**Background**

Makers of truck wheels and large rings still turn and carry them by crane between machines. They need a floor-standing six-axis robot arm with its own wheel gripper, delivered as one unit. Our control cabinet exists already. It supplies 400 V and ends in heavy-duty plugs of sizes 16B and 24B.

**Goals**

- Carry 210 kg on the tool flange, gripper included, at 2,655 mm from the base axis to the wrist centre.
- Clamp wheels of 500 to 750 mm diameter and up to 100 kg with 6 kN, and keep hold when power fails.
- Serve the full circle round the base. Roll wrist and flange 300° each way, and tilt the wrist 90° each way with the gripper on.
- Turn the three main axes at 80°/s or more and the wrist axes at 100°/s or more.
- Return to a taught point within 0.5 mm.
- Bring two air lines at 6 bar to the elbow.

**Constraints**

- Volume: 300 a year. Works cost: €45,000 without the cabinet.
- Mass: 2,000 kg at most, complete. It travels by crane or by a fork truck with tines of 150 x 60 mm, which spread to 1,000 mm between centres.
- Floor space: 1,700 x 1,300 mm.
- Average power: 2.5 kW.
- Tool flange: ISO 9409-1-125-6-M10.
- Safety: ISO 10218-1. Hardware must stop a runaway drive on each main axis.
- Environment: machine shop, 5 to 45 °C, with dust and coolant mist.
- Maker: a medium-sized machine builder with machining, sheet metal, welding, painting and assembly. Forges, plastics moulders, foundries, extruders, heat treaters, gear cutters and drive suppliers are all within reach.

The designer's answer:

**Holding 210 kg at arm's length**

The payload weighs 2.06 kN. With the shoulder axis 312 mm ahead of the base axis, the flange at full reach is 2,655 − 312 + 235 = 2,578 mm from the shoulder. That makes 5.3 kN m, and I estimate that the links add about 6.2. No reducer of sensible price holds 11.5 kN m all day, so the shoulder needs help.

A counterweight on a 0.5 m tail would need 6,700 / (9.81 x 0.5) = 1,370 kg to take off 6.7 kN m. The mass limit rules that out. Springs do it with a balancer of about 110 kg. Its rod pulls on a pin 200 mm behind the shoulder axis and passes dead centre with the arm upright, so it helps whether the arm leans forward or back. At 76° forward the pull is 34 kN on a lever of 199 mm, which gives 6.7 kN m and leaves 4.8 for the drive.

One spring can't do this. In the 232 mm bore it would need wire of about 31 mm and 16 coils, some 500 mm when solid, where 317 mm are left at full lean. Four nested springs of 24, 18, 14 and 11 mm wire share 88 N/mm, and at full lean have 41 mm or more to go before their coils touch.

The elbow sets the second case. On a level forearm the payload acts at 1,280 + 235 = 1,515 mm, or 3.1 kN m, and about 4.8 with the forearm's own weight. I use one drive for shoulder and elbow: a 30 N m motor and a 249:1 cycloidal reducer rated at 4.9 kN m. The motor gives 30 x 249 x 0.8 = 5,980 N m and 4,000 / 249 x 6 = 96°/s. Buying one drive twice serves the cost aim.

All six reducers bring their own main bearings and seals. The lower arm can therefore hang on one side of the turret, with no second bearing to line up.

**A full circle with a stop in it**

The harness must pass the base axis, so that reducer is hollow and its motor stands 150 mm to the side. A 22:98 gear pair and 45:1 make 200:1. The gears are hobbed and case-hardened, and their flanks stay as quenched; leaving out flank grinding saves money on every gear. The price is 0.3 mm of backlash. On a 122.5 mm pitch radius and behind 45:1, that is 0.3 / 122.5 / 45 x 2,655 = 0.14 mm at full reach, over a quarter of the 0.5 mm, before the reducers' lost motion.

A fixed stop would take a sector out of the circle. Instead, the turret's stopper pushes a steel dog along a T-slot, so that the turret can reach 180° from either side. The dog then meets a stainless link with two legs of 6.5 x 10 mm. The drive's peak push of about 27 kN puts 208 N/mm² in them, about their yield. A runaway at full speed carries an estimated 4.9 kJ; the link stretches by some 80 mm and is then replaced. But a drive that keeps pushing adds 27 kN x 80 mm = 2.2 kJ, so link, guide and stopper must be worked out anew and enlarged to suit. Rubber buffers meet shoulder and elbow. At the elbow's 95°/s the payload alone carries 0.5 x 210 x (1.515 x 1.66)² = 660 J, far beyond a 36 x 10 mm buffer. Both joints need larger dampers, and lugs that bear the rest.

**Three motors behind the elbow**

Motors on the wrist would be simpler. But two of 15 kg at 1.28 m add 377 N m to an elbow that has about 100 to spare. So all three stand on the elbow casing's back plate, close to the elbow axis, and drive three concentric shafts of 50, 32 and 20 mm. Their gear pairs are stepped, 23:77, 28:72 and 33:67, so that each pinion passes the gears behind its own. Mitre gears turn the drive for tilt and flange round the corner.

A 100 kg wheel of 500 mm is centred 547 mm ahead of the tilt axis and 255 mm off the flange axis. That is a lever of 603 mm and loads the tilt with 592 N m. The 97 kg gripper adds 380 at most if its centre lies within 0.4 m. The axis is rated at 1,333, and so is the wrist's roll, whose lever is no longer. On the flange axis the wheel's 255 mm give 250 N m, at most 630 with the gripper, of 706.

**Links in iron**

The eight large links are sand castings in ductile iron. Welded boxes would need many bent plates, long seams and stress relief for each robot, while at 300 a year the patterns pay. Aluminium would save more than half the weight, but has less than half the stiffness. Casting asks for 1.2° of draft, 2 to 3 mm of stock on most machined faces, and openings for the core prints, such as the two windows in the lower arm. That arm has 10 mm walls, the base 16 mm.

Cable brackets and guards are laser-cut sheet, left flat or bent. The floor plate is 25 mm steel. The three long wrist shafts are sawn from ground shafting and carry keys, which need no spline cutting.

**Clamping a wheel**

Three grooved acetal spools centre a wheel: two on a welded fork, one on a carriage. An air cylinder for 6 kN at 6 bar needs 10,000 mm² of piston, 113 mm across, and doesn't know where it stands. A 25 x 5 ball screw with a seventh servo needs only 6,000 x 0.005 / (2π x 0.9) = 5.3 N m. I take the wrist motor again, whose spring brake closes when power fails. With 455 mm of travel the spools take rims from about 450 to 860 mm. The beam is an extrusion with milled rail seats.

**Cables that turn**

Two sleeved bundles enter at the rear panel and rise through an acetal-lined pipe on the base axis, where they twist over about 0.9 m. They fill a fifth of the liner. The gripper's two cables run outside, with one loop for each wrist joint: 1,250, 810 and 1,300 mm. A single loop for several joints would be pulled sideways over its clips at a full turn.

**Building and servicing it**

The base goes on its plate first, then centre pipe, reducer and turret, then the shoulder drive and lower arm. The balancer is closed under a press and pinned in at dead centre. The elbow follows. The three shaft drives are nested on the bench and slid into the forearm as one. The wrist is also built and shimmed on the bench; coned shafts and funnelled bores let it slide on unseen. Gripper, panel, harness and guards come last. Two dowels set an exchanged base where the old one stood, and grease nipples and outlet plugs are reached from outside.

**Against the brief**

- Payload and reach: reach met, 2,655 mm. Payload missed in part: at about 30° of lean with a level forearm, the shoulder is left with an estimated 5.4 kN m, a tenth over its reducer's rating. The motor holds it, but long dwells there cost reducer life. The elbow runs at about 98% of its rating while the load's centre is at the flange. A clamped wheel lies up to 603 − 235 = 368 mm further out. I estimate that this adds 0.3 kN m to both joints and takes the elbow to about 5.1, also over its rating. Before release, both joints therefore need a reducer of the same ratio, rated for at least 5.4 + 0.3 = 5.7 kN m plus a tenth for its own extra weight and the estimates. It will cost money, wider seats in turret, lower arm and elbow casing, and a balancer set further out, as its eye passes 8 mm from today's reducer. The model still has the 4.9 kN m reducers, with the seats and balancer position that suit them. The motor must grow too: 5.7 kN m and a tenth take 6,270 / (249 x 0.8) = 31.5 N m.
- Wheels: met for size. The gripper leaves 210 − 97 = 113 kg for the wheel, which the wrist carries, with the overload at shoulder and elbow given above. The 6 kN take 5.3 of the motor's 12 N m. How the acetal spools bear them, and the hold without power: to be tested.
- Travel: met. The turret turns 180° each way, wrist and flange 360°. The wrist tilts 125°, but the fork can meet the forearm beyond 105°, which only the controller prevents. With the arm leaning back 60°, a runaway elbow would strike the housing of the loaded springs. The shoulder's travel therefore ends at 40° back, and at 43° a lug on the lower arm meets the rear buffer. Even with that buffer pressed flat, at 47°, the elbow swings past the balancer with over 30 mm to spare. This costs some 150 mm of reach close to the base, with the wrist centre 1 m up. Gripper and wheel can still reach the balancer, which only the controller prevents. Both collisions stay open: the cabinet needs safety-rated axis and space limits, which the buyer must confirm.
- Speed: met, 90°/s or more on the main axes and 120 or more on the wrist, whose roll makes 4,000 / (57 x 77 / 23) x 6 = 126.
- Repeatability: to be tested, once the reducers' lost motion is in the sum.
- Air and cabinet plugs: met in size, with two 10 mm hoses and sockets 16B and 24B. Their pin layout has to be matched to the cabinet's.
- Mass: met, 1,634 kg. Castings that come out a tenth heavy still pass.
- Transport: met. The pockets are 188 x 88 mm inside and 960 mm apart, with four eye bolts for the crane.
- Floor space: met, 1,480 x 1,160 mm over the pockets.
- Flange: met, six M10 on 125 mm, 160 mm outside.
- Average power, runaway stops once resized, ISO 10218-1, sealing and temperature: to be tested.
- Cost: not costed, so the €45,000 isn't shown until drives and castings are quoted. The shared drives, unground flanks, keyed shafts and castings serve it.

design.py (build123d, millimetres) builds the pieces and their assembly, and ends with product, the parts list, where each made piece names the folder of its shop programs. Its other words: bodies: what moves as one, the first standing still; joins: how the copies of a body hold; joints: a tree, each at 0 in the pose drawn; stops: copies that meet at the end of a range; loops: pins that close a linkage; couples: gears, screws, belts and cables; followers: pushed along until they touch; springs: their two ends; order: each copy with the way it comes from, and how far; show: about six seconds of the product at work; stands: false if it is held, hung or bolted down; mounted: what a wall, door or bench holds; pushed: stays until it is moved on; yearly: how many are made in a year; spec: the ratings, loads, sizes and flows of such a product; drives: what moves each axis; tools: tool points with their payload; harnesses: wires and cables with their ends, holds and runs, cut to length; tolerances: datums, sizes and fits that matter, by piece. Part 1 of 6:

FILE: design.py
"""Six-axis heavy payload robot arm, 210 kg at 2655 mm, on its floor plate, with a three-spool servo gripper."""
import math
from dataclasses import dataclass, replace
from functools import cache

from build123d import *


# ---- Axes. Each link has a frame on its axis: x forward, y to the left, z up.
J2_X, J2_Z = 312, 670
ARM_LENGTH = 1075
FOREARM_Z, FOREARM_LENGTH = 225, 1280
FLANGE_X = 235
POSE = {"J1": -2.3, "J2": -36.5, "J3": 67.8, "J4": -30, "J5": -9, "J6": 27.5}
TRAVEL = {"J1": (-180, 180), "J2": (-40, 76), "J3": (-175, 80), "J4": (-360, 360), "J5": (-125, 125), "J6": (-360, 360)}

# ---- Shop sizes
STOCK = 3  # on the machined faces of castings
DRAFT = 1.2  # degrees, on what a pattern forms
SLOPE = math.tan(math.radians(DRAFT))
TIGHT = 0.03  # press fits
SNUG = 0.01  # seats of bearings, which have C3 clearance
SEAT_RELIEF = 0.2  # a side, of a hub between two such seats
SLIP = 0.02  # ground pilots and keyed hubs that slide together by hand
SHIM_T = 0.5  # each mitre pair is set by a shim that is ground to suit
PLAY = 0.06  # spigots and running fits
LEAD_IN = 0.8
EDGE_BREAK = 0.5
SPOT_FACE = 1.5  # depth of a screw head's seat in the cast skin
CONE_IN, CONE_L = 1.5, 4  # 20 degree lead-in of what passes a seal's lip or finds a bore unseen
PITCH = {4: 0.7, 5: 0.8, 6: 1, 8: 1.25, 10: 1.5, 12: 1.75, 16: 2, 20: 2.5, 33: 2}
CLEARANCE = {4: 4.5, 5: 5.5, 6: 6.6, 8: 9, 10: 11, 12: 13.5, 16: 17.5, 20: 24}
HEAD = {4: 7, 5: 8.5, 6: 10, 8: 13, 10: 16, 12: 18, 16: 24, 20: 30}
SOCKET = {4: 3, 5: 4, 6: 5, 8: 6, 10: 8, 12: 10, 16: 14, 20: 17}
WASHERS = {8: (8.4, 16, 1.6), 12: (13, 24, 2.5), 20: (21, 37, 3)}  # ISO 7089
DOWELS = {"Dowel": (10, 24), "Stop pin": (12, 30)}
DOWEL_FLOAT = 1  # each way, of a dowel in its slot
KEY, KEY_IN_SHAFT, KEY_IN_HUB = 6, 3.5, 2.8  # DIN 6885
SHORT_KEY, LONG_KEY = 14, 28
MOTOR_KEY, MOTOR_KEY_IN_HUB = 8, 3.3

# ---- Floor plate and base
PLATE_REAR, PLATE_FRONT, PLATE_HALF, PLATE_T = -620, 860, 465, 25
ANCHOR_X, ANCHOR_Y = (-430, 195), 410  # for M20 floor anchors, clear of the pockets
BASE_X, BASE_Y, BASE_DECK, BASE_TOP, BASE_WALL = 358, 310, 165, 222, 16
FOOT_H, FOOT_RELIEF = 50, 8
BASE_CEILING, BASE_BOSS, TUNNEL_FLOOR, SHELF_Z, SHELF_T = 147, 128, 54, 65, 8
PANEL_X, PANEL_T, BOX_FRONT, BOX_HALF, BOX_LOW, BOX_HIGH = -470, 5, -395, 240, 45, 215
INLET_Y, INLET_Z, BATTERY_Y, BATTERY_Z = {"16B": -76, "24B": 56}, 86, 172, 130
SOCKET_HOLES, SOCKET_BACK, PORT_L = {"10B": 83, "16B": 103, "24B": 130}, 24, 14  # heavy-duty housings: holes 32 x 83, 32 x 103 and 32 x 130
EARTH_AT = (BOX_FRONT - 20, -150, 130)
CELL_D, CELL_L, CELL_PITCH = 34.2, 61.5, 36  # IEC R20
POCKET_X, POCKET_L, POCKET_Y, POCKET_W, POCKET_H, POCKET_WALL, POCKET_PLATE_T = 310, 125, 480, 200, 100, 6, 20
POCKET_HEEL = 246
# J1's stop is a dog that the stopper pushes along a T-slot, so that the turret turns 2.4 degrees past 180 either way. There the dog meets one head
# of a soft stainless link, whose other head hooks behind the guide. The link holds the drive's 27 kN. An overrun at full speed and reach, 4.9 kJ,
# stretches it by 80 mm (28%) with 76 kN at most, the turret stands at 195 degrees, and the link is replaced
DOG_X, DOG_W, DOG_FOOT, HORN_L, DOG_TOP, DOG_TRAVEL, DOG_PLAY = -345, 24, (38, 11.6), 30, 278, 48, 0.4
GUIDE_Y, GUIDE_Z, GUIDE_W, GUIDE_FLOOR, GUIDE_PAD = (-90, 200), (210, 250), 92, 6, 106
LINK_T, LINK_LEG, LINK_HEAD, LINK_W, LINK_R = 10, 6.5, 25, 72, 2

# ---- J1, heights above the mounting face
J1_SEAT, J1_CARRIER_TOP, J1_CARRIER_D = 170, 295, 340
J1_FLANGE, J1_FLANGE_D, J1_CASE_D = 265, 440, 384
J1_MODULE, J1_PINION_TEETH, J1_GEAR_TEETH, J1_RATIO = 2.5, 22, 98, 45
J1_GEAR_Z, J1_GEAR_W, J1_INPUT_D, J1_INPUT_BORE = 310, 22, 170, 112
J1_MOTOR_Y, J1_MOTOR_Z = -J1_MODULE * (J1_PINION_TEETH + J1_GEAR_TEETH) / 2, 395
PIPE_D, PIPE_BORE, PIPE_FLANGE = 100, 90, 8
LINER_BORE, LINER_LOW, LINER_LIP = 74, 126, 8

# ---- Turret
SKIRT_R, SKIRT_Z, RIM_R, RIM_Z, TABLE_LOW, TABLE_Z = 250, 225, 292, 300, 345, 370
CUP_Y, CUP_R, DRUM_R, DRUM_Y = -43, 175, 210, 145
EAR_T, EAR_GAP, EAR_PAD_Y, STRUT_X = 50, 150, -26, -180
BUFFER_LUG_Y = (44, 106)
LEG_GUSSET_T, LEG_GUSSET_TOE, LEG_GUSSET_TOP = 22, 210, 430  # in the mouth of the hollow leg under J2, flush with the buffer lug
GIRDER_X, GIRDER_Z, GIRDER_WALL = (-312, -214), (286, 548), 14  # the box that ties both ears to the dome
BUFFER = {"J2": (50, 20), "J3": (36, 10)}  # diameter and height
J2_BUFFERS = [((492, 75, 490), 45), ((69, 62, 798), 63)]  # foot and slope; the lower arm's lugs meet them 3 to 5 degrees past J2's travel
GUARD_T = 2.5
HARNESS_Z, HARNESS_T = 640, 8  # the bracket on the strut, which holds both harnesses high over J1's pipe
J1_GUARD = dict(rear=-168, front=108, out=-270, inner=-50, top=787, hem=515, corner=425, foot=-200, leg=(-150, -60))
J2_GUARD = dict(half=109, out=-324, top=763, hem=462, notch_y=-97, notch_z=576)

# ---- J2 along y; J3 has the same pieces, ELBOW_SHIFT further left
MAIN_MOTOR_Y, MAIN_IN, MAIN_FLANGE, MAIN_FLANGE_T, MAIN_OUT = 15, 45, 90, 35, 170
MAIN_FLANGE_D, MAIN_CASE_D, MAIN_CARRIER_D, MAIN_RATIO = 350, 300, 250, 249
ELBOW_SHIFT = 70

# ---- Lower arm: rows of z, rear x, front x, inner y; the outer face is flat
ARM_OUTER, ARM_WALL, ARM_EDGE, HUB_R, HUB_FLOOR, HUB_FACE, HUB_ROOM_R, HUB_COVER_T = 330, 10, 26, 185, 28, 334, 138, 2
ARM_ROWS = [(0, -115, 150, 215), (145, -72, 195, 168), (290, -22, 230, 98), (430, 4, 240, 102), (560, 18, 236, 132), (690, 22, 224, 168),
            (820, 4, 200, 212), (950, -42, 166, 236), (ARM_LENGTH, -95, 125, 236)]
HUB_RELIEF_R, ARM_PARTING = 75, 264
ARM_WINDOWS, ARM_WINDOW_X, ARM_WINDOW_W, ARM_WINDOW_L = (420, 710), 120, 66, 170

# ---- Balancer, along its own z from the trunnions toward the arm
TRUNNION_X, TRUNNION_Z, BALANCER_Y = -280, 735, 185
CRANK_R, CRANK_ANGLE, CRANK_LUG = 200, 174, (212, 266)
POT_D, POT_BORE, POT_REAR, POT_FRONT, POT_RIM_D, POT_PLATE_T = 250, 232, -235, 300, 274, 20
CROWN_D, CROWN_END, EYE_WELL_D, EYE_WELL = 190, 334, 88, 295  # the front plate's thick middle, and the well that the eye sinks into
# Four nested springs, 88 N/mm together, pull with 17.5 kN at dead centre, the upright arm, and 34 kN at full lean, where 41 mm or more are left
# between their coils. Over that stroke their corrected shear goes from 300...410 to 680...730 MPa, which the shot-peened wire bears without end.
# They take 2.8 kN m off J2 at 30 degrees, 4.3 at 45 and 6.7 at 76. With 210 kg on a level forearm the drive is left with 4.8 kN m upright,
# 5.4 at 30 degrees and 4.8 at full reach.
SPRINGS = {"Outer": (226, 24, 9.5, 680), "Middle": (174, 18, 13, 740), "Inner": (134, 14, 17, 735),
           "Core": (102, 11, 19.5, 610)}  # outside, wire, active coils, free length
# Each spring stands on a step of the seat and one of the front plate, which centre it
SPRING_ENDS, SPRING_PLAY = {"Outer": (0, 306), "Middle": (4, 310), "Inner": (8, 310), "Core": (16, 286)}, 1
ROD_D, ROD_L, ROD_THREAD, ROD_FLATS, EYE_L, EYE_W, SEAT_T = 50, 506, 33, 46, 85, 46, 16
PIN_D, PIN_HEAD_T, PIN_BEARING_D, PIN_BEARING_W, EYE_BEARING_W, PIN_SEAL_W = 40, 10, 50, 20, 30, 4
BUSH_D, BUSH_SEAT, BUSH_END, WIPER = 64, 260, 303, (ROD_D, 58, 4)
THRUST_T, THRUST_PLAY, THRUST_PAD = 1, 0.1, 1  # washers beside the trunnions, on faced pads of the ears

# ---- Elbow casing and forearm, along x from J3
WRIST_MOTOR_X, CASING_FRONT, CASING_HALF, CASING_TOP, BOSS_R, FRONT_WALL_X = 115, 265, 140, 368, 145, 260
WRIST_MODULE, WRIST_CENTRES, CENTRE_GEAR_W = 2, 100, 14
CENTRE_GEAR_TEETH = {"J4": 77, "J5": 72, "J6": 67}  # stepped, so that each pinion passes the gears behind its own
WRIST_PINION_TEETH = {joint: 2 * WRIST_CENTRES // WRIST_MODULE - teeth for joint, teeth in CENTRE_GEAR_TEETH.items()}
CENTRE_GEAR_X = {"J4": 181, "J5": 161, "J6": 141}
WRIST_MOTOR_ANGLE = {"J4": 45, "J5": 135, "J6": 225}
SHAFT_D = {"J4": 50, "J5": 32, "J6": 20}
SHAFT_X = {"J4": (224, 960), "J5": (189, 1162), "J6": (141, 1258)}
NEST_X = {"J4": 195, "J5": 174}  # the bearing in each gear's back, behind a lip seal and a circlip
SHAFT_WALL = 5
STEADY_L, STEADY_COLLAR, STEADY_PLAY = 20, 3, 0.6  # a bush in the J4 tube's mouth holds the J5 shaft up while the wrist goes on
TUBE_R, TUBE_WALL, FOREARM_FLANGE_T, FOREARM_SPIGOT_D, FOREARM_FRONT, PAD_Z = 82, 10, 22, 200, 915, 315
J4_BEARING_X, RETAINER_T, FOREARM_PADS = 257, 5, (400, 565, 680)
FOREARM_SEAL_X, SEAL_RING_X = (292, 886), 882  # lip seals shut the tube off from the gear room and from the J4 reducer
USER_PANEL, USER_PANEL_T, USER_SOCKET_Y, USER_SOCKET_Z = (-102, 130, -86, 60), 4, 52, {"power": 25, "encoder": -31}
STOP_R, STOP_Y, STOP_FACES, OVERRUN = 228, 188, (-56, -40), 1  # J3's stop: the lug on the lower arm, and the degrees past the travel
J4_FLANGE_T, J4_OUT, J4_CARRIER_D, J4_RATIO = 15, 990, 190, 57

# ---- Wrist, from the wrist centre
WRIST_REAR, WRIST_FLANGE_T, WRIST_FLAT, NECK_R, HEAD_R = J4_OUT - FOREARM_LENGTH, 32, -106, 55, 62
J5_OUT, J5_FLANGE, J5_FLANGE_T, J5_CASE_D, J5_SPIGOT_D, J5_RATIO = -88, -147, 18, 200, 100, 66
COVER_D, COVER_T = 250, 25
CHEEK_IN, CHEEK_OUT, GEAR_COVER_T, GEAR_ROOM = 66, 100, 28, 22
SPUR_TEETH, IDLER_TEETH = 28, 29
IDLER_X = WRIST_MODULE * (SPUR_TEETH + IDLER_TEETH) / 2
SLEEVE_D, SLEEVE_Y, SLEEVE_FLANGE_D, SLEEVE_FLANGE_T = 65, 45, 82, 4
CARTRIDGE_D, CARTRIDGE_NOSE, CARTRIDGE_SEAT, CARTRIDGE_COLLAR_D, CARTRIDGE_COLLAR_T = 90, 64, 277, 120, 11
LARGE_MITRE = dict(module=4, teeth=20, face=12)  # straight teeth
SMALL_MITRE = dict(module=3, teeth=18, face=10)  # straight teeth
SMALL_MITRE_FRONT = 22
J6_FLANGE, J6_FLANGE_T, J6_SPIGOT_D, J6_OUT, J6_CARRIER_D, J6_RATIO = 160, 14, 160, 215, 150, 57
TOOL_CIRCLE, TOOL_D, TOOL_RECESS = 125, 160, 80  # ISO 9409-1-125-6-M10: 160 h8 and 80 H7
TOOL_SKIRT = 168

# ---- Gripper, from the tool flange: x out of it, z along the beam
ADAPTER_T, BEAM_FRONT, BEAM_HALF, BEAM_LOW, BEAM_HIGH, BEAM_FLOOR, END_PLATE_T = 17, 126, 107, -119, 506, 18, 20
RAIL_Y, RAIL_L, RAIL_W, RAIL_H, RAIL_EDGE, BLOCK_H, BLOCK_STEP = 78, 623, 20, 17.5, 2, 30, 44  # the runners' seals stay on the rails at both stops
SCREW_X, SCREW_D, SCREW_LEAD = 98, 25, 5
CARRIAGE_Z, CARRIAGE_HALF, CARRIAGE_T, BRACKET_L = 243, 85, 20, 50
BLOCK_HALF, BLOCK_LOW, BLOCK_FRONT, END_PLATE_FRONT, GRIP_MOTOR_Z = 95, -240, 148, 144, -290
STOP_BLOCK_H, STOP_BLOCK_W, STOP_BLOCK_T = 30, 80, 20
FORK_FOOT_T, LEG, LEG_X, LEG_Y, HIP_Z, KNEE_Z, LEG_END = 12, 50, 80, 190, -180, -207, -572
# The fork is of solid bar: a grip's 696 N m give 35 MPa in a leg, and 100 at most in the notches of its knee and gussets
LEG_SEAM, POST_BLOCK, BAR_R = -392, 55, 4
POST_Z, SPOOL_X, SPOOL_L, SPOOL_D, SPOOL_BORE, TIE_X, TIE_D = -464, 277, 70, 98, 40, 185, 14

# ---- Servo motors: flange square, body length, pilot, bolt circle and size, shaft diameter, shoulder and end, socket from the flange
MOTOR_VOLTS = 400  # 1.65 N m/A at 4000 rpm
MAIN_MOTOR = dict(side=174, length=245, flange=20, pilot=114.3, circle=200, screw=12, shaft=28, shoulder=30, end=85, socket=205, ring=125)
WRIST_MOTOR = dict(side=130, length=180, flange=14, pilot=110, circle=145, screw=8, shaft=24, shoulder=8, end=80, socket=55, ring=115)

# ---- Ball bearings: bore, outside, width
B6004, B6013, B6813, B6909, B6910, B7204 = (20, 42, 12), (65, 100, 18), (65, 85, 10), (45, 68, 12), (50, 72, 12), (20, 47, 14)
B6806, B6906 = (30, 42, 7), (30, 47, 9)
SEAT_6004 = B6004[1] - SNUG

# ---- Lip seals: shaft, outside, width. Circlips DIN 472: bore, groove, thickness, groove's width
HUB_SEAL, FOREARM_SEAL, SEAL_RING = (62, 90, 10), (55, 90, 10), (50, 55, 20)  # both lips stand clear of the J4 shaft and its keyseat
GEAR_SEAL = {"J4": (50, 72, 8), "J5": (30, 47, 7)}
CIRCLIP = {"J4": (68, 71, 2.5, 2.65), "J5": (42, 44.5, 1.75, 1.85)}
# Snap rings without lugs, WR on shafts and BR in bores: thickness, width, groove's depth and width
SNAP = {"WR20": (1.2, 1.75, 0.4, 1.3), "WR30": (1.5, 2.3, 0.5, 1.6),
        **dict.fromkeys(("BR42", "WR45", "WR50", "WR65", "BR72"), (1.5, 2.3, 0.6, 1.6))}

X, Y, Z = Vector(1, 0, 0), Vector(0, 1, 0), Vector(0, 0, 1)
ALONG = {"x": X, "y": Y, "z": Z}
CUT, KEEP = Mode.SUBTRACT, Mode.INTERSECT


# ======== Sketches and features

def spot(axis, at, u=0, v=0):
    """The point that lies `at` along an axis; u and v are the other two coordinates in the order x, y, z."""
    return Vector({"x": (at, u, v), "y": (u, at, v), "z": (u, v, at)}[axis])


def polar(r, angle, centre=(0, 0)):
    return centre[0] + r * math.cos(math.radians(angle)), centre[1] + r * math.sin(math.radians(angle))


def circle_of(axis, at, d, angles, centre=(0, 0)):
    return [spot(axis, at, *polar(d / 2, a, centre)) for a in angles]


def oblong(u0, u1, v0, v1, r=0):
    return [(u0, v0, r), (u1, v0, r), (u1, v1, r), (u0, v1, r)]


def octagon(u, v, corner, r=0):
    half = [(u, corner - v), (u, v - corner), (u - corner, v), (corner - u, v)]
    return [(s * a, s * b, r) for s in (1, -1) for a, b in half]


def both_sides(half):
    """An outline that is symmetric about its first axis."""
    return half + [(u, -v, *r) for u, v, *r in half[::-1]]


def corners(points):
    """Each corner (u, v) or (u, v, radius) of a closed outline as one point, or as the three points of its arc."""
    out = []
    for before, here, after in zip(points[-1:] + points[:-1], points, points[1:] + points[:1]):
        p, r = Vector(here[:2]), here[2] if len(here) > 2 else 0
        if not r:
            out.append([p])
            continue
        a, b = (Vector(before[:2]) - p).normalized(), (Vector(after[:2]) - p).normalized()
        half = math.acos(a.dot(b)) / 2
        out.append([p + a * (r / math.tan(half)), p + (a + b).normalized() * (r / math.sin(half) - r), p + b * (r / math.tan(half))])
    return out


def sketch(points, lay):
    """The face inside an outline; lay(u, v) puts its points in space."""
    laid = [[lay(p.X, p.Y) for p in corner] for corner in corners(points)]
    rim = []
    for here, after in zip(laid, laid[1:] + laid[:1]):
        if len(here) == 3:
            rim.append(Edge.make_three_point_arc(*here))
        if (after[0] - here[-1]).length > 1e-6:
            rim.append(Edge.make_line(here[-1], after[0]))
    return Face(Wire(rim))


def across(axis, at, points):
    return sketch(points, lambda u, v: spot(axis, at, u, v))


def prism(axis, start, end, points, mode=Mode.ADD, edge=0, taper=0):
    """Extrudes an outline along an axis; edge rounds both end faces, and taper narrows it toward the end."""
    face, along = across(axis, start, points), ALONG[axis] * (end - start)
    solid = Solid.extrude_taper(face if face.normal_at().dot(along) > 0 else -face, along, taper) if taper else Solid.extrude(face, along)
    if edge:
        rims = solid.edges().group_by(Axis((0, 0, 0), ALONG[axis]))
        solid = solid.fillet(edge, rims[0] + rims[-1])
    add(solid, mode=mode)


def turned(profile, axis="z", centre=(0, 0), mode=Mode.ADD):
    """Revolves a half section of (radius, height) corners."""
    half = sketch(profile, lambda r, h: spot(axis, h, centre[0] - r, centre[1]))
    revolve(half, Axis(spot(axis, 0, *centre), ALONG[axis]), mode=mode)


def disc(axis, start, end, d, centre=(0, 0), bore=0, mode=Mode.ADD):
    turned(oblong(bore / 2, d / 2, start, end), axis, centre, mode)


def draft(axis, face, side, d, pull, centre=(0, 0)):
    """Puts draft on a round face that the parting crosses."""
    origin = spot(axis, face, *centre)
    out, up, r = ALONG[axis] * side, ALONG[pull], d / 2
    wedge = sketch([(-r - 1, -1), (r + 1, -1), (r + 1, 0), (0, SLOPE * r), (-r - 1, 0)], lambda u, v: origin + up * u + out * v - up.cross(out) * d)
    add(Solid.extrude(wedge, up.cross(out) * 2 * d) & Solid.make_cylinder(r, 10, Plane(origin=origin - out * 2, z_dir=out)))


def stepped(start, outside, inside=(), edge=LEAD_IN):
    """Half section of a turned piece from steps (diameter, up to), with a lead-in on each corner that stands out."""
    def flank(steps, way):
        points, low = [], start
        for k, (d, high) in enumerate(steps):
            drops = [way * (d - steps[j][0]) / 2 if 0 <= j < len(steps) else 2 * edge for j in (k - 1, k + 1)]
            first, last = (min(edge, max(drop, 0) / 2) if d else 0 for drop in drops)
            points += [(d / 2 - way * first, low)] + [(d / 2, low + first)] * bool(first)
            points += [(d / 2, high - last)] * bool(last) + [(d / 2 - way * last, high)]
            low = high
        return points
    return flank(outside, 1) + flank(inside or [(0, outside[-1][1])], -1)[::-1]


@dataclass
class Fold:
    """A bent sheet: the middle line of its section across an axis. The inside radius is 1.2 thicknesses."""
    axis: str
    path: list
    t: float

    @property
    def radius(self):
        return 1.2 * self.t

    def section(self):
        path = [Vector(p) for p in self.path]
        ways = [(b - a).normalized() for a, b in zip(path, path[1:])]
        sides = {1: [], -1: []}
        for p, a, b in zip(path, ways[:1] + ways, ways + ways[-1:]):
            turn = a.cross(b).Z
            for side, points in sides.items():
                q = p + Z.cross(a + b) * (side * self.t / 2 / (1 + a.dot(b)))
                points.append((q.X, q.Y, (self.radius + self.t * (turn * side < 0)) if abs(turn) > 1e-6 else 0))
        return sides[1] + sides[-1][::-1]


def facing(point, up):
    return Plane(origin=point, z_dir=up).location


def cutter(profile):
    return Solid.revolve(sketch(profile, lambda r, h: Vector(r, 0, h)), 360, Axis.Z)


@dataclass
class Holes:
    """Drilled holes whose mouths look along `up`. thread: tapped depth; sink: diameter and depth of a counterbore above the points."""
    up: Vector
    points: list
    d: float
    depth: float
    thread: float = 0
    pitch: float = 0
    sink: tuple = ()
    ream: bool = False

    def solids(self):
        r, core = self.d / 2, round(self.d - self.pitch + 0.01, 1) / 2
        wall = [(r, 0), (r, -self.thread), (core, -self.thread), (core, -self.depth)] if self.thread else [(r, 0), (r, -self.depth)]
        mouth = [(0, self.sink[1]), (self.sink[0] / 2, self.sink[1]), (self.sink[0] / 2, 0)] if self.sink else [(0, 0)]
        drill = cutter(mouth + wall + [(0, -self.depth)])
        return [drill.moved(facing(p, self.up)) for p in self.points]


def tapped(up, points, d, thread, pitch=None):
    pitch = pitch or PITCH[d]
    return Holes(up, [Vector(p) for p in points], d, thread + math.ceil(2.5 * pitch), thread, pitch)


@dataclass
class Seat:
    """A round machined face or bore: the middle of its floor, and how far up it is cleared. Inside `hollow` there is no metal to cut."""
    up: Vector
    floor: Vector
    d: float
    height: float
    hollow: float = 0
    fit: bool = False
    island: float = 0

    def solids(self):
        r, h = self.d / 2, self.height
        mouth = [(r, h - LEAD_IN), (r + LEAD_IN, h)] if self.fit else [(r, h)]
        return [cutter([(self.island / 2, 0), (r, 0), *mouth, (self.island / 2, h)]).moved(facing(self.floor, self.up))]


@dataclass
class Flat:
    """A face milled right across: its level along an axis, the side that it looks to, and its extent."""
    axis: str
    side: int
    level: float
    extent: tuple
    depth: float = STOCK + 1

    @property
    def up(self):
        return ALONG[self.axis] * self.side

    def solids(self):
        return [Solid.extrude(across(self.axis, self.level, oblong(*self.extent)), self.up * self.depth)]


@dataclass
class Slot:
    """A milled slot with round ends: the middle of its floor, and the way from there to the centre of one end."""
    up: Vector
    floor: Vector
    half: Vector
    width: float
    height: float

    def solids(self):
        r, plane = self.width / 2, Plane(origin=self.floor, x_dir=self.half, z_dir=self.up)
        face = across("z", 0, oblong(-self.half.length - r, self.half.length + r, -r, r, r))
        return [Solid.extrude(face, Z * self.height).moved(plane.location)]


class TeeSlot(Slot):
    """The undercut of a T-slot, as wide and as high as its cutter."""


class PinSlot(Slot):
    """A slot whose flanks fit a dowel, H7."""


def machine(cuts):
    for cut in cuts:
        add(cut.solids(), mode=CUT)


@dataclass
class Screws:
    """A screwed joint. The points lie on the joint face, and the heads bear `grip` above it."""
    size: int
    length: int
    grip: float
    up: Vector
    points: list

    def heads(self):
        return [Vector(p) + self.up * self.grip for p in self.points]

    def clear(self, sink=0):
        return Holes(self.up, self.heads(), CLEARANCE[self.size], self.grip + 0.5, sink=(HEAD[self.size] + 2, sink) if sink else ())

    def through(self, t):
        """The holes in a piece of thickness t that lies on the joint face under another."""
        return replace(self, grip=t).clear()

    def tapped(self, thread=None):
        return tapped(self.up, self.points, self.size, thread or math.ceil(self.length - self.grip + 1.5 * PITCH[self.size]))

    def spot_faced(self):
        """Tapped holes whose screws seat on the casting itself."""
        return replace(self.tapped(), sink=(HEAD[self.size] + 2, SPOT_FACE + 0.5))

    def moved(self, *shift):
        return replace(self, points=[Vector(p) + Vector(shift) for p in self.points])


@dataclass
class Dowels:
    """Pins across a joint face. They are pressed so deep into the piece under it."""
    up: Vector
    points: list
    deep: float = 12
    piece: str = "Dowel"

    def under(self):
        return Holes(self.up, [Vector(p) for p in self.points], DOWELS[self.piece][0], self.deep, ream=True)

    def over(self):
        d, length = DOWELS[self.piece]
        return Holes(-self.up, [Vector(p) for p in self.points], d, length - self.deep + 1, ream=True)

    def slotted(self, spigot=None):
        """The piece over the pins is centred by a spigot, or else by the first pin. The last pin only clocks it, in a slot that points there."""
        holes = self.over()
        *others, last = holes.points
        along = ((others[0] if spigot is None else spigot) - last).normalized()
        return [*[replace(holes, points=[p]) for p in others], PinSlot(holes.up, last + self.up * holes.depth, along * DOWEL_FLOAT, holes.d, holes.depth)]


def half_tooth(module, teeth, r, backlash):
    """Half the angle that a 20 degree involute tooth takes up at radius r."""
    pressure = math.radians(20)
    at = math.acos(min(module * teeth / 2 * math.cos(pressure) / r, 1))
    return (math.pi / 2 - backlash / module) / teeth + math.tan(pressure) - pressure - math.tan(at) + at


# Off each tooth. The flanks stay as quenched, so a mesh has room for growth, out-of-round and the pilots' float: 0.41 of the centre distance at J1,
# 0.34 at the wrist's motors. That is 0.2 minutes of arc at the turret, and J6's five meshes add up to 1.3 at the flange.
J1_BACKLASH, WRIST_BACKLASH, SPUR_BACKLASH, MITRE_BACKLASH = 0.15, 0.125, 0.06, 0.06


def cut_teeth(module, teeth, start, end, backlash):
    """Spur teeth about z, the first on +x."""
    pitch = module * teeth / 2
    root, outside = pitch - 1.25 * module, pitch + 1.1 * module
    foot = max(pitch * math.cos(math.radians(20)), root + 0.3 * module)
    radii = [foot + (outside - foot) * k / 4 for k in range(5)]
    gap = [math.degrees(math.pi / teeth - half_tooth(module, teeth, r, backlash)) for r in radii]
    left, right = ([spot("z", start, *polar(r, side * a)) for r, a in zip(radii, gap)] for side in (1, -1))
    floor = [spot("z", start, *polar(root, side * 0.6 * gap[0])) for side in (1, -1)]
    rim = [Edge.make_spline(left), Edge.make_spline(right), *Wire.make_polygon([left[0], *floor, right[0]], close=False).edges(),
           Edge.make_line(left[-1], right[-1])]
    space = Solid.extrude(Face(Wire(rim)), Z * (end - start))
    add([space.rotate(Axis.Z, (k + 0.5) * 360 / teeth) for k in range(teeth)], mode=CUT)


def on_cone(distance, height, side=0):
    """A point of a mitre gear whose apex is the origin: along the pitch cone, above it, and sideways."""
    return Vector((distance + height) * math.sqrt(0.5), side, (distance - height) * math.sqrt(0.5))


def mitre_flank(module, teeth, face, count=5):
    """Cone distance, and (height, half width) of a tooth space on the back cone from root to tip."""
    cone, virtual = module * teeth * math.sqrt(0.5), teeth * math.sqrt(2)
    radii = [cone + module * (-1.2 + 2.4 * k / (count - 1)) for k in range(count)]
    gap = [math.pi / virtual - half_tooth(module, virtual, r, MITRE_BACKLASH) for r in radii]
    return cone, [(r * math.cos(a) - cone, r * math.sin(a)) for r, a in zip(radii, gap)]


def mitre_rim(module, teeth, face):
    """Half section of the toothed rim, from the toe over the tips to the heel."""
    cone = module * teeth * math.sqrt(0.5)
    toe, heel, back = on_cone(cone, module) * (1 - face / cone), on_cone(cone, module), on_cone(cone, -1.6 * module)
    return [(round(p.X, 2), round(p.Z, 2)) for p in (toe - X, toe, heel, back)]


def cut_mitre_teeth(module, teeth, face):
    """Straight bevel teeth, with the first space on +x."""
    cone, flank = mitre_flank(module, teeth, face)
    sections = []
    for scale_by in (0.62, 1.08):
        left, right = ([on_cone(cone, h, side * w) * scale_by for h, w in flank] for side in (1, -1))
        sections.append(Wire([Edge.make_spline(left), Edge.make_line(left[-1], right[-1]), Edge.make_spline(right[::-1]),
                              Edge.make_line(right[0], left[0])]))
    space = Solid.make_loft(sections, ruled=True)
    add([space.rotate(Axis.Z, k * 360 / teeth) for k in range(teeth)], mode=CUT)


def keyway(shaft_d, start, end, width=KEY, depth=KEY_IN_HUB):
    prism("z", start, end, oblong(0, shaft_d / 2 + depth, -width / 2, width / 2), CUT)


def keyseat(shaft_d, middle, length):
    prism("x", shaft_d / 2 - KEY_IN_SHAFT, shaft_d, oblong(-KEY / 2, KEY / 2, middle - length / 2, middle + length / 2, KEY / 2), CUT)


def coned_bar(d, start, end, bore=0):
    """Half section of a shaft with a lead-in cone at each end."""
    r = d / 2
    return [(bore / 2, start), (r - CONE_IN, start), (r, start + CONE_L), (r, end - CONE_L), (r - CONE_IN, end), (bore / 2, end)]


def mitred_bar(length, start, end):
    """A square bar of the fork along x, its ends sawn at these angles."""
    prism("x", -LEG, length + LEG, oblong(-LEG / 2, LEG / 2, -LEG / 2, LEG / 2, BAR_R))
    a, b = (LEG * math.tan(math.radians(m)) for m in (start, end))
    prism("z", -LEG, LEG, [(-a, -LEG), (length - b, -LEG), (length + b, LEG), (a, LEG)], KEEP)


# ======== Screwed joints, in the frame of the link that they lie in
# Cap screws are class 12.9 and go in with thread locker; plugs, nipples and screws that end in a grease room with thread sealant.

J2, FOREARM_AXIS, TRUNNION, CRANK = (J2_X, J2_Z), (0, FOREARM_Z), (TRUNNION_X, TRUNNION_Z), polar(CRANK_R, CRANK_ANGLE)
QUARTERS = [(1, 1), (1, -1), (-1, -1), (-1, 1)]
DIAGONALS = range(45, 360, 90)
WRIST_MOTOR_AT = {joint: polar(WRIST_CENTRES, angle, FOREARM_AXIS) for joint, angle in WRIST_MOTOR_ANGLE.items()}


def motor_screws(motor, axis, at, centre, side):
    return Screws(motor["screw"], 35 if motor is MAIN_MOTOR else 25, motor["flange"], ALONG[axis] * side,
                  circle_of(axis, at, motor["circle"], DIAGONALS, centre))


def pin_screws(at, centre, side):
    return Screws(8, 25, PIN_HEAD_T, Y * side, circle_of("y", at, 62, DIAGONALS, centre))


POCKET_BOLT_X, POCKET_BOLT_Y, EYE_BOLT_Y = (-22, 22), 274, 335
BASE_BOLTS = Screws(20, 75, FOOT_H + WASHERS[20][2], Z, [(sx * x, sy * y, 0) for sx, sy in QUARTERS for x, y in ((226, 277), (283, 225))])
BASE_DOWELS = Dowels(Z, [(side * 330, 222, 0) for side in (1, -1)])  # put an exchanged robot where the old one stood
POCKET_BOLTS = Screws(20, 55, POCKET_PLATE_T + WASHERS[20][2], Z,
                      [(sx * POCKET_X + dx, sy * POCKET_BOLT_Y, FOOT_H) for sx, sy in QUARTERS for dx in POCKET_BOLT_X])
GUIDE_ROWS = (DOG_X - 34, DOG_X + 34)
GUIDE_SCREWS = Screws(12, 45, 30, Z, [(x, y, GUIDE_Z[0]) for x in GUIDE_ROWS for y in (GUIDE_Y[0] + 20, GUIDE_PAD - 14)])
GUIDE_DOWELS = Dowels(Z, [(x, 0, GUIDE_Z[0]) for x in GUIDE_ROWS], 18, "Stop pin")
LINK_WASHER = (8.4, 24, 2)  # ISO 7093; two of them keep the link's legs down
LINK_SCREWS = Screws(8, 16, LINK_WASHER[2], Z, [(DOG_X + 29 * side, sum(GUIDE_Y) / 2, GUIDE_Z[1]) for side in (1, -1)])
PANEL_SCREWS = Screws(6, 12, PANEL_T, -X, [(PANEL_X, y, z) for y in (-225, -112, 112, 225) for z in (BOX_LOW + 9, BOX_HIGH - 9)])
SOCKET_SCREWS = {size: Screws(4, 10, 5, Z, [(16 * sx, apart / 2 * sy, 0) for sx, sy in QUARTERS]) for size, apart in SOCKET_HOLES.items()}
LID_SCREW = Screws(4, 10, 4, Z, [(0, 0, CELL_L - 35)])
BATTERY_SCREWS = Screws(4, 10, 5, Z, [(47 * s, 0, 0) for s in (1, -1)])
PIPE_SCREWS = Screws(6, 16, PIPE_FLANGE, Z, circle_of("z", J1_SEAT, 118, DIAGONALS))
J1_CARRIER_SCREWS = Screws(16, 130, 106, Z, circle_of("z", J1_SEAT, 270, range(15, 360, 30)))
J1_CASE_SCREWS = Screws(12, 50, RIM_Z - J1_FLANGE - 2, Z, circle_of("z", J1_FLANGE, 412, [*range(45, 166, 15), *range(195, 241, 15), 300, 315, 330]))
J1_GEAR_SCREWS = Screws(8, 20, J1_GEAR_W - 12, Z, circle_of("z", J1_GEAR_Z + 3, 142, range(0, 360, 60)))
J1_MOTOR_SCREWS = motor_screws(MAIN_MOTOR, "z", J1_MOTOR_Z, (0, J1_MOTOR_Y), 1)
J1_DOWEL = Dowels(Z, [spot("z", J1_FLANGE, *polar(206, 180))])
STOPPER_Z, STOPPER_T, STOPPER_CIRCLE = 275, 12, 544
STOPPER_SCREWS = Screws(12, 25, STOPPER_T, -Z, circle_of("z", STOPPER_Z, STOPPER_CIRCLE, (-17, -8, 1)))
STOPPER_DOWELS = Dowels(-Z, circle_of("z", STOPPER_Z, STOPPER_CIRCLE, (-23, 7)), 18, "Stop pin")  # reamed together; take 60 kN each
J1_GUARD_SCREWS = Screws(6, 10, GUARD_T, Z, [(J1_GUARD["front"] + 16, y, TABLE_Z) for y in (-190, -65)])
J1_LEG_SCREWS = Screws(6, 10, GUARD_T, Z, [(J1_GUARD["rear"] - 16, y, TABLE_Z) for y in (-138, -72)])
J2_SIDE_SCREWS = Screws(6, 10, GUARD_T, -Y, [(J2_X - J2_GUARD["half"] - 14, MAIN_MOTOR_Y, J2_Z + z) for z in (-32, 32)])
J2_GUARD_SCREWS = Screws(6, 10, GUARD_T, -Y, [(J2_X + x, MAIN_MOTOR_Y, J2_GUARD["top"] + 16) for x in (-55, 55)])
J2_TOP_SCREWS = Screws(5, 5, 0, Z, [(J2_X + x, y, J2_GUARD["top"] + GUARD_T) for x, y in ((40, -215), (-55, -60))])  # blank holes for cable clips
BASE_PLUGS = Screws(10, 10, 0, -Y, [(side * 105, 3 + SPOT_FACE - BASE_Y, 150) for side in (1, -1)])  # blank holes for the user's equipment
TABLE_PLUG = Screws(10, 10, 0, -Y, [(0, J1_MOTOR_Y - 88 + SPOT_FACE, 382)])
STRUT_Y = BALANCER_Y - EAR_GAP - EAR_T + 2
HARNESS_SCREWS = Screws(8, 20, HARNESS_T, -Y, [(STRUT_X - back, STRUT_Y, HARNESS_Z - 20) for back in (18, 52)])
MAIN_MOTOR_SCREWS = motor_screws(MAIN_MOTOR, "y", MAIN_MOTOR_Y, (0, 0), -1)
MAIN_CASE_SCREWS = Screws(12, 50, MAIN_FLANGE_T, Y, circle_of("y", MAIN_FLANGE, 325, [22.5 * k for k in range(16)]))
MAIN_CARRIER_SCREWS = Screws(12, 45, HUB_FLOOR, Y, circle_of("y", MAIN_OUT, 210, range(10, 360, 20)))
HUB_COVER_SCREWS = Screws(6, 10, HUB_COVER_T, Y, circle_of("y", HUB_FACE, 304, range(0, 360, 90)))
TRUNNION_SCREWS = [pin_screws(BALANCER_Y + side * (EAR_GAP + EAR_T), TRUNNION, side) for side in (1, -1)]
CRANK_SCREWS = pin_screws(CRANK_LUG[1], CRANK, 1)
POT_SCREWS = Screws(10, 35, POT_PLATE_T, Z, circle_of("z", POT_FRONT, 254, [side + a for side in (0, 180) for a in (-42, -14, 14, 42)]))  # clear of J2's buffer
POT_COVER_SCREWS = Screws(6, 12, 4, -Z, circle_of("z", POT_REAR, 124, DIAGONALS))
WRIST_MOTOR_SCREWS = {joint: motor_screws(WRIST_MOTOR, "x", WRIST_MOTOR_X, centre, -1) for joint, centre in WRIST_MOTOR_AT.items()}
FOREARM_SCREWS = Screws(10, 35, FOREARM_FLANGE_T, X, circle_of("x", CASING_FRONT, 243, range(15, 360, 30), FOREARM_AXIS))
FOREARM_DOWEL = Dowels(X, [spot("x", CASING_FRONT, 0, FOREARM_Z - 122)], 14)
J4_RETAINER_SCREWS = Screws(6, 12, RETAINER_T, -X, circle_of("x", J4_BEARING_X, 170, DIAGONALS, FOREARM_AXIS))  # a driver passes the J4 gear
MAST_T, DRESS_T = 8, 3
MAST_SCREWS = Screws(8, 16, MAST_T, Z, [(x, -8, PAD_Z) for x in FOREARM_PADS[1:]])
DRESS_SCREWS = Screws(6, 12, DRESS_T, X, [(FRONT_WALL_X - 10, 150, z) for z in (282, 322)])
USER_PANEL_SCREWS = Screws(6, 12, USER_PANEL_T, X, [(FRONT_WALL_X, y, z) for y in (-88, 116) for z in (-72, 46)])
J4_CASE_SCREWS = Screws(10, 30, J4_FLANGE_T, X, circle_of("x", FOREARM_FRONT, 247, [22.5 * k for k in range(16)], FOREARM_AXIS))
WRIST_SINK = 5  # the counterbores of each group of seven run into one recess
WRIST_SCREWS = Screws(8, 35, WRIST_FLANGE_T - 2 - WRIST_SINK, X,
                      circle_of("x", WRIST_REAR, 170, [g + 10.5 * (k - 3) for g in (30, 150, 270) for k in range(7)]))
J5_CARRIER_SCREWS = Screws(10, 90, 75, -Y, circle_of("y", J5_OUT, 134, range(15, 360, 30)))
COVER_SCREWS = Screws(8, 45, J5_FLANGE_T + COVER_T - 8, -Y, circle_of("y", J5_FLANGE, 226, range(15, 360, 30)))
J5_DOWEL = Dowels(Y, [spot("y", J5_FLANGE, 114, 0)])  # clocks the reducer; the cover's screws hold 4.4 kN m by friction
CARTRIDGE_SCREWS = Screws(5, 16, 6, Z, circle_of("z", CARTRIDGE_SEAT, 105, range(0, 360, 45)))
SLEEVE_SCREWS = Screws(4, 10, SLEEVE_FLANGE_T + SHIM_T, Z, circle_of("z", 0, 74, (60, 120, 240, 300)))
GEAR_COVER_SCREWS = Screws(5, 30, GEAR_COVER_T - 5.5, Y, [(x, CHEEK_OUT, z) for x in (-15, IDLER_X, 140) for z in (-51, 51)])
J6_CASE_SCREWS = Screws(8, 25, J6_FLANGE_T, X, circle_of("x", J6_FLANGE, 193, range(15, 360, 30)))
FLANGE_SCREWS = Screws(10, 20, 9, X, circle_of("x", J6_OUT, 104, range(15, 360, 30)))
ADAPTER_SCREWS = Screws(10, 20, 6, X, circle_of("x", 0, TOOL_CIRCLE, range(0, 360, 60)))
TOOL_DOWEL = Dowels(Z, [(0, TOOL_CIRCLE / 2, 0)], 13)  # from the flange's face, with z along its axis
BEAM_SCREWS = Screws(12, 35, BEAM_FLOOR + WASHERS[12][2], X, [(ADAPTER_T, 32 * sy, 72 * sz) for sy, sz in QUARTERS])
BEAM_DOWELS = Dowels(-X, [(ADAPTER_T, 0, 84 * side) for side in (1, -1)])
END_DOWELS, BLOCK_DOWELS = (Dowels(up, [(114, 63 * side, z) for side in (1, -1)]) for up, z in ((Z, BEAM_HIGH), (-Z, BEAM_LOW)))
STOP_BLOCK_SCREWS = Screws(8, 25, 12, X, [(0, 25 * side, 0) for side in (1, -1)])
STOP_BLOCKS_AT = [(BLOCK_FRONT, 0, BEAM_LOW - STOP_BLOCK_T / 2), (END_PLATE_FRONT, 0, BEAM_HIGH + STOP_BLOCK_T / 2)]
RAIL_MIDDLE, CARRIAGE_X = (BEAM_LOW + BEAM_HIGH) / 2, BEAM_FRONT + BLOCK_H
RAIL_SCREWS = Screws(5, 16, 9, X, [(0, 0, 60 * (k - 4.5)) for k in range(10)])
RAILS_AT = [(BEAM_FRONT, side * RAIL_Y, RAIL_MIDDLE) for side in (1, -1)]
RUNNER_SCREWS = Screws(5, 20, CARRIAGE_T - 5.5, X, [(BLOCK_H, 16 * sy, 18 * sz) for sy, sz in QUARTERS])
RUNNERS_AT = [(BEAM_FRONT, sy * RAIL_Y, CARRIAGE_Z + sz * BLOCK_STEP) for sy, sz in QUARTERS]
BRACKET_SCREWS = Screws(10, 20, CARRIAGE_T - 12, X, [(CARRIAGE_X, 24 * sy, CARRIAGE_Z + 13 * sz) for sy, sz in QUARTERS])
NUT_SCREWS = Screws(6, 20, 10, -Z, circle_of("z", CARRIAGE_Z - BRACKET_L / 2, 51, DIAGONALS, (SCREW_X, 0)))
POST_SCREWS = Screws(8, 25, 12, X, circle_of("x", CARRIAGE_X + CARRIAGE_T, 88, range(0, 360, 60), (0, CARRIAGE_Z)))
BEAM_PORTS = [(x, side * 78) for x in (62, 100) for side in (1, -1)]
END_PLATE_SCREWS = Screws(10, 25, END_PLATE_T - 11, Z, [(*p, BEAM_HIGH) for p in BEAM_PORTS])
BLOCK_SCREWS = Screws(10, 60, 42, -Z, [(*p, BEAM_LOW) for p in BEAM_PORTS])
FORK_SCREWS = [Screws(12, 35, FORK_FOOT_T + WASHERS[12][2], Y * side, [(x, side * BLOCK_HALF, HIP_Z + dz) for x in (42, 136) for dz in (-39, 39)])
               for side in (1, -1)]
GRIP_MOTOR_SCREWS = motor_screws(WRIST_MOTOR, "z", GRIP_MOTOR_Z, (SCREW_X, 0), -1)
THRUST_SCREWS = Screws(6, 12, RETAINER_T, Z, circle_of("z", BEAM_LOW, 64, range(0, 360, 60), (SCREW_X, 0)))
LANTERN_SCREWS = Screws(8, 40, 26, -Z, circle_of("z", BLOCK_LOW, 86, DIAGONALS, (SCREW_X, 0)))


@dataclass
class Clip:
    """A P-clip: the point of the face under the bundle, the face's normal, the way of the bundle, and its diameter."""
    foot: tuple
    up: Vector
    along: Vector
    d: int

    def place(self):
        return Plane(origin=self.foot, x_dir=self.along.cross(self.up), z_dir=self.up).location

    def screw(self):
        return Screws(6, 10, 3, self.up, [(self.place() * Pos(self.d / 2 + 10, 0, 0)).position])

    def middle(self):
        return Vector(self.foot) + self.up * (self.d / 2 + 3)


def rim_clip(x, r, angle, heading, d, centre=(0, 0)):
    """A clip whose screw goes into a rim round the x axis. It is turned on that screw, so many degrees out of the axis' way."""
    up = spot("x", 0, *polar(1, angle))
    along = X.rotate(Axis((0, 0, 0), up), heading)
    return Clip(spot("x", x, *centre) + up * r - along.cross(up) * (d / 2 + 10), up, along, d)


WEB_TOP = [(40, 105), (128, 84)]  # the upper edge of the tilt housing's web

WEB_SLOPE = (spot("y", 0, *WEB_TOP[1]) - spot("y", 0, *WEB_TOP[0])).normalized()
CLIPS = {
    "base right": Clip((-356, -52, SHELF_Z), Z, -X, 16),
    "base left": Clip((-356, 52, SHELF_Z), Z, X, 28),
    "axis right": Clip((-10, STRUT_Y - HARNESS_T, HARNESS_Z - 22), -Y, Z, 16),
    "axis left": Clip((0, STRUT_Y, HARNESS_Z), Y, Z, 28),
    "strut": Clip((-140, STRUT_Y, HARNESS_Z - 22), Y, -Z, 28),
    "leg": Clip((185, CUP_Y + 3, 500), -Y, X, 11),
    "table": Clip((-22, 235, TABLE_Z), Z, -Y, 28),
    "shoulder": Clip((175, ARM_OUTER, 425), Y, Vector(0.8, 0, 0.6), 28),
    "arm low": Clip((95, ARM_OUTER, 235), Y, Vector(0.28, 0, 0.96), 28),
    "arm high": Clip((105, ARM_OUTER, 880), Y, Vector(-0.28, 0, 0.96), 28),
    "elbow": Clip((38, 190, 196), Z, Y, 28),
    "mast": Clip((625, -12, PAD_Z + MAST_T), Z, -X, 14),
    "first turn": Clip((660, 40 + MAST_T / 2, PAD_Z + 11), Y, X, 14),
    "second turn": Clip((568, 40 + MAST_T / 2, PAD_Z + 52), Y, X, 14),
    "nose": rim_clip(FOREARM_FRONT - 11, 133, 33.75, 120, 14, FOREARM_AXIS),  # on the forearm's flange, between two of the reducer's screws
    "collar": rim_clip(WRIST_REAR + 13, 112, 42, -90, 14),
    "wedge": rim_clip(J6_FLANGE - 14, 109, 240, -100, 14),
    "wrist": Clip(spot("y", -118, *WEB_TOP[0]) + WEB_SLOPE * 66, WEB_SLOPE.cross(Y), (Y * 2 - WEB_SLOPE).normalized(), 14),
    "beam high": Clip((ADAPTER_T, 39, 330), -X, -Z, 14),
    "beam middle": Clip((ADAPTER_T, -92, 120), -X, -Z, 14),
    "gripper": Clip((ADAPTER_T, -68, BEAM_LOW + 11), -X, Vector(0, 0.28, -0.96), 14),
}
# Grease inlets and outlets: link (the forearm's tube has those of the J4 reducer), point, normal, depth of the passage
INLETS = [("turret", (-120, 100, TABLE_Z), Z, 30), ("turret", (J2_X + 124, MAIN_MOTOR_Y, J2_Z + 15), -Y, 25),
          ("forearm", (-106, MAIN_MOTOR_Y + ELBOW_SHIFT, 0), -Y, 25), ("forearm", (180, -CASING_HALF, 262), -Y, 52),
          ("tube", spot("x", 902, *polar(133, 11.25, FOREARM_AXIS)), spot("x", 0, *polar(1, 11.25)), 38),
          ("tilt", (IDLER_X, CHEEK_OUT + GEAR_COVER_T, 22), Y, 10)]
OUTLETS = [("turret", (120, 110, TABLE_Z), Z, 30), ("turret", (J2_X, MAIN_MOTOR_Y, J2_Z - 115), -Y, 25),
           ("forearm", (0, MAIN_MOTOR_Y + ELBOW_SHIFT, -106), -Y, 25), ("forearm", (180, -CASING_HALF, 150), -Y, 44),
           ("tube", spot("x", 903, *polar(133, -56.25, FOREARM_AXIS)), spot("x", 0, *polar(1, -56.25)), 38)]


def grease_holes(link):
    return ([replace(tapped(up, [p], 10, 8, 1), depth=depth) for name, p, up, depth in INLETS if name == link]
            + [replace(tapped(up, [p], 12, 19), depth=depth) for name, p, up, depth in OUTLETS if name == link])


def clip_holes(*names):
    return [CLIPS[name].screw().tapped(13) for name in names]


# Zero marks: two reamed holes across each joint, which lie in one plane and take a two-pin gauge when the joint stands at 0. Each row has
# the piece, the joint's axis, the level along it, the radius, the angle and the centre
ZERO_MARKS = [("Base", "z", 213, SKIRT_R + 1, 110, (0, 0)), ("Turret", "z", 237, SKIRT_R, 110, (0, 0)),
              ("Turret", "y", 132, DRUM_R, -64, J2), ("Lower arm", "y", 176, HUB_R, -64, (0, 0)),
              ("Lower arm", "y", 246, HUB_R, 180, (0, ARM_LENGTH)), ("Elbow casing", "y", 200, 192, 180, (0, 0)),
              ("Forearm", "x", 905, 133, -11.25, FOREARM_AXIS), ("Wrist body", "x", WRIST_REAR + 12, 112, -11.25, (0, 0)),
              ("Wrist body", "y", -76, 82, -150, (0, 0)), ("Tilt housing", "y", -120, COVER_D / 2, -150, (0, 0)),
              ("Tilt housing", "x", 150, 109, -60, (0, 0)), ("Tool flange", "z", 5, TOOL_SKIRT / 2, -60, (0, 0))]


def zero_holes(piece):
    return [Holes(spot(axis, 0, *polar(1, angle)), [spot(axis, level, *polar(r, angle, centre))], 5, 8, ream=True)
            for name, axis, level, r, angle, centre in ZERO_MARKS if name == piece]


def stop_face(angle, side, height):
    """The foot and the way of a buffer whose top lies on a ray from J3."""
    up = spot("y", 0, *polar(1, angle + 90 * side))
    return spot("y", STOP_Y, *polar(STOP_R, angle)) - up * height, up


BUFFERS = {"J2": [(Vector(foot), spot("y", 0, *polar(1, slope))) for foot, slope in J2_BUFFERS],
           "J3": [stop_face(face + end - side * OVERRUN, side, BUFFER["J3"][1]) for face, end, side in zip(STOP_FACES, TRAVEL["J3"], (1, -1))]}


def buffer_holes(joint):
    return [tapped(up, [foot], 10, 18) for foot, up in BUFFERS[joint]]


# ======== Castings: each as it leaves the sand, what is machined on it, and the finished piece
# The pattern maker rounds the inside corners that are drawn sharp here, and gives the core boxes their draft
# Where a machined face runs out on the cast skin, the fettler breaks its edge 0.2 to 0.5 before painting

LEVEL_PAD = (304, 350, -150, -88)


def base_outline(inset):
    x, y, bay = BASE_X - inset, BASE_Y - inset, 1.4 * inset
    return both_sides([(x, 160 - inset, 8), (300 + inset - bay, 160 - inset, 25), (185 - inset, 275 + inset - bay, 25), (185 - inset, y, 8),
                       (inset - 165, y, 8), (inset - 165, 275 + inset - bay, 25), (bay - inset - 280, 160 - inset, 25), (-x, 160 - inset, 8)])


@cache
def base_pattern():
    with BuildPart() as base:
        prism("z", -STOCK, BASE_DECK, base_outline(0), taper=DRAFT)
        fillet(base.edges().group_by(Axis.Z)[-1], 4)
        prism("z", -STOCK, FOOT_H, octagon(BASE_X, BASE_Y, 30), taper=DRAFT)
        turned([(0, 150), (296, 150), (294, 192, 26), (SKIRT_R + 2, 198, 10), (SKIRT_R, BASE_TOP + STOCK), (0, BASE_TOP + STOCK)])  # shoulder
        prism("x", BOX_FRONT - 5, -240, [(-115, FOOT_RELIEF + 6, 14), (115, FOOT_RELIEF + 6, 14), (111, 204, 14), (-111, 204, 14)])  # cable tunnel
        prism("x", PANEL_X - STOCK, BOX_FRONT, oblong(-BOX_HALF, BOX_HALF, BOX_LOW, BOX_HIGH, 10))  # connector box
        prism("z", 150, BASE_DECK + 4, oblong(230, LEVEL_PAD[0] - 5, -153, 153, 6), taper=DRAFT)  # ledge across the front
        prism("z", 150, BASE_DECK + 5 + STOCK, oblong(*LEVEL_PAD, 6), taper=DRAFT)  # pad for a spirit level
        prism("z", 195, GUIDE_Z[0] + STOCK, oblong(DOG_X - GUIDE_W / 2 - 2, DOG_X + GUIDE_W / 2, -GUIDE_PAD, GUIDE_PAD, 6),
              taper=DRAFT)  # pad for J1's stop
        prism("z", -STOCK, BASE_DECK - 8, oblong(122, 176, -BASE_Y - 3, 8 - BASE_Y), taper=DRAFT)  # pad for the user's equipment
        turned([(0, J1_SEAT + 5), (225, J1_SEAT + 5, 6), (227, 240), (0, 240)], mode=CUT)
    return base.part


@cache
def base_core():
    with BuildPart() as core:
        prism("z", -STOCK, BASE_CEILING, base_outline(BASE_WALL), taper=DRAFT)
        turned([(0, BASE_BOSS), (170, BASE_BOSS), (184, 150), (0, 150)], mode=CUT)  # boss under the reducer
        prism("x", BASE_X - 42, BASE_X, oblong(-40, 40, FOOT_RELIEF, 150), CUT)  # wall round the locating notch
        prism("x", BOX_FRONT - 12, -248, oblong(-96, 96, TUNNEL_FLOOR, 184, 10))
        turned([(232, 140), (280, 140), (278, 176, 12), (244, 178, 10)])  # cores out the shoulder
        turned([(0, 100), (PIPE_BORE / 2 + 14, 100), (PIPE_BORE / 2 + 14, 126), (PIPE_BORE / 2, 150, 20), (PIPE_BORE / 2, J1_SEAT + 5),
                (PIPE_BORE / 2 - 3, 235), (0, 235)])
    return core.part


@cache
def base_casting():
    with BuildPart() as base:
        add(base_pattern())
        add(base_core(), mode=CUT)
        prism("x", BASE_X - 28, BASE_X + 1, oblong(-24, 24, -10, 82, 4), CUT)  # locating notch
        prism("z", -10, FOOT_RELIEF, oblong(-400, 400, -200, 200), CUT)  # relief between the four feet
        prism("z", -10, FOOT_RELIEF, oblong(-105, 105, -400, 400), CUT)
        prism("x", PANEL_X - 10, BOX_FRONT - 12, oblong(18 - BOX_HALF, BOX_HALF - 18, BOX_LOW + 18, BOX_HIGH - 18, 10), CUT)
        prism("x", PANEL_X - 10, BOX_FRONT - 12, oblong(-96, 96, TUNNEL_FLOOR, 184, 10), CUT)
        disc("x", EARTH_AT[0], BOX_FRONT - 10, 26, EARTH_AT[1:])  # boss for the earth stud, kept free of paint
    return base.part


BASE_BOLT_HOLES = [BASE_BOLTS.through(FOOT_H)]
BASE_CUTS = [
    *[Flat("z", -1, 0, (*sorted((100 * sx, (BASE_X + 2) * sx)), *sorted((195 * sy, (BASE_Y + 5) * sy)))) for sx, sy in QUARTERS],
    Seat(Z, spot("z", BASE_TOP), 2 * SKIRT_R + 6, 5, hollow=450),
    Seat(Z, spot("z", J1_SEAT), J1_CARRIER_D, 5, hollow=PIPE_BORE, fit=True),
    Seat(Z, spot("z", J1_SEAT - 2.4), 107, 2.4, island=99),  # O-ring groove
    J1_CARRIER_SCREWS.tapped(), PIPE_SCREWS.tapped(), Flat("z", 1, BASE_DECK + 5, tuple(v + 4 * s for v, s in zip(LEVEL_PAD, (-1, 1, -1, 1)))),
    Flat("z", 1, GUIDE_Z[0], (DOG_X - GUIDE_W / 2 - 3, DOG_X + GUIDE_W / 2 + 6, -GUIDE_PAD - 12, GUIDE_PAD + 12)), GUIDE_SCREWS.tapped(),
    GUIDE_DOWELS.under(), BASE_PLUGS.spot_faced(),
    Flat("x", -1, PANEL_X, (-BOX_HALF - 2, BOX_HALF + 2, BOX_LOW - 2, BOX_HIGH + 2)), PANEL_SCREWS.tapped()]
BASE_JIG = [tapped(-X, [EARTH_AT], 6, 11), tapped(-Y, [(160, -BASE_Y - 0.5, 143)], 10, 10),
            POCKET_BOLTS.tapped(), *zero_holes("Base"), tapped(-Y, [(-430, -BOX_HALF, 140)], 10, 10),
            tapped(Z, [(-425, side * (BOX_HALF - 20), BOX_HIGH) for side in (1, -1)], 8, 10)]


def make_base():
    with BuildPart() as base:
        add(base_casting())
        machine([*BASE_CUTS, *BASE_DOWELS.slotted(), *BASE_BOLT_HOLES, *BASE_JIG])
    return base.part


def main_joint_room(shift, centre):
    """The cored room for a J2 or J3 reducer and its motor's pilot."""
    y = lambda at: at + shift
    turned([(0, y(0)), (54, y(0)), (54, y(38)), (130, y(38)), (130, y(MAIN_IN - 2)), (MAIN_CASE_D / 2 - STOCK, y(MAIN_IN - 2)),
            (MAIN_CASE_D / 2 - STOCK, y(MAIN_FLANGE + STOCK)), (179, y(MAIN_FLANGE + STOCK)), (180, y(DRUM_Y + 10)), (0, y(DRUM_Y + 10))], "y",
           centre, CUT)
    for angle in DIAGONALS:  # bosses keep the motor's screw holes blind
        disc("y", y(36), y(MAIN_IN - 1), 26, polar(MAIN_MOTOR["circle"] / 2, angle, centre))


def main_joint_cuts(shift, centre, motor_face):
    at = lambda y: spot("y", y + shift, *centre)
    return [Seat(Y, at(MAIN_FLANGE), MAIN_FLANGE_D + 4, STOCK, hollow=MAIN_CASE_D - 2 * STOCK),
            Seat(Y, at(MAIN_IN - 1), MAIN_CASE_D, MAIN_FLANGE - MAIN_IN + 1, hollow=MAIN_CASE_D - 2 * STOCK, fit=True),
            MAIN_CASE_SCREWS.moved(centre[0], shift, centre[1]).tapped(),
            Seat(-Y, at(MAIN_MOTOR_Y), motor_face, STOCK, hollow=108), Seat(-Y, at(MAIN_MOTOR_Y + 10), MAIN_MOTOR["pilot"], 10, hollow=108, fit=True)]


def lug_outline(foot, up, reach, depth, undercut=0, r=5):
    """Seen along y: the block under a buffer's foot, from and to `reach` along its face. Its first end slopes back by `undercut`."""
    along = Y.cross(up)
    points = [foot + along * at - up * down for at, down in ((reach[0], 0), (reach[1], 0), (reach[1], depth), (reach[0] + undercut, depth))]
    return [(p.X, p.Z, r) for p in points]


def turret_leg_core():
    with BuildPart() as core:
        prism("y", CUP_Y + 27, 120, [(138, TABLE_Z + 1, 8), (316, TABLE_Z + 1, 8), (340, 478), (400, 570), (195, 640), (174, 450)])
    return core.part
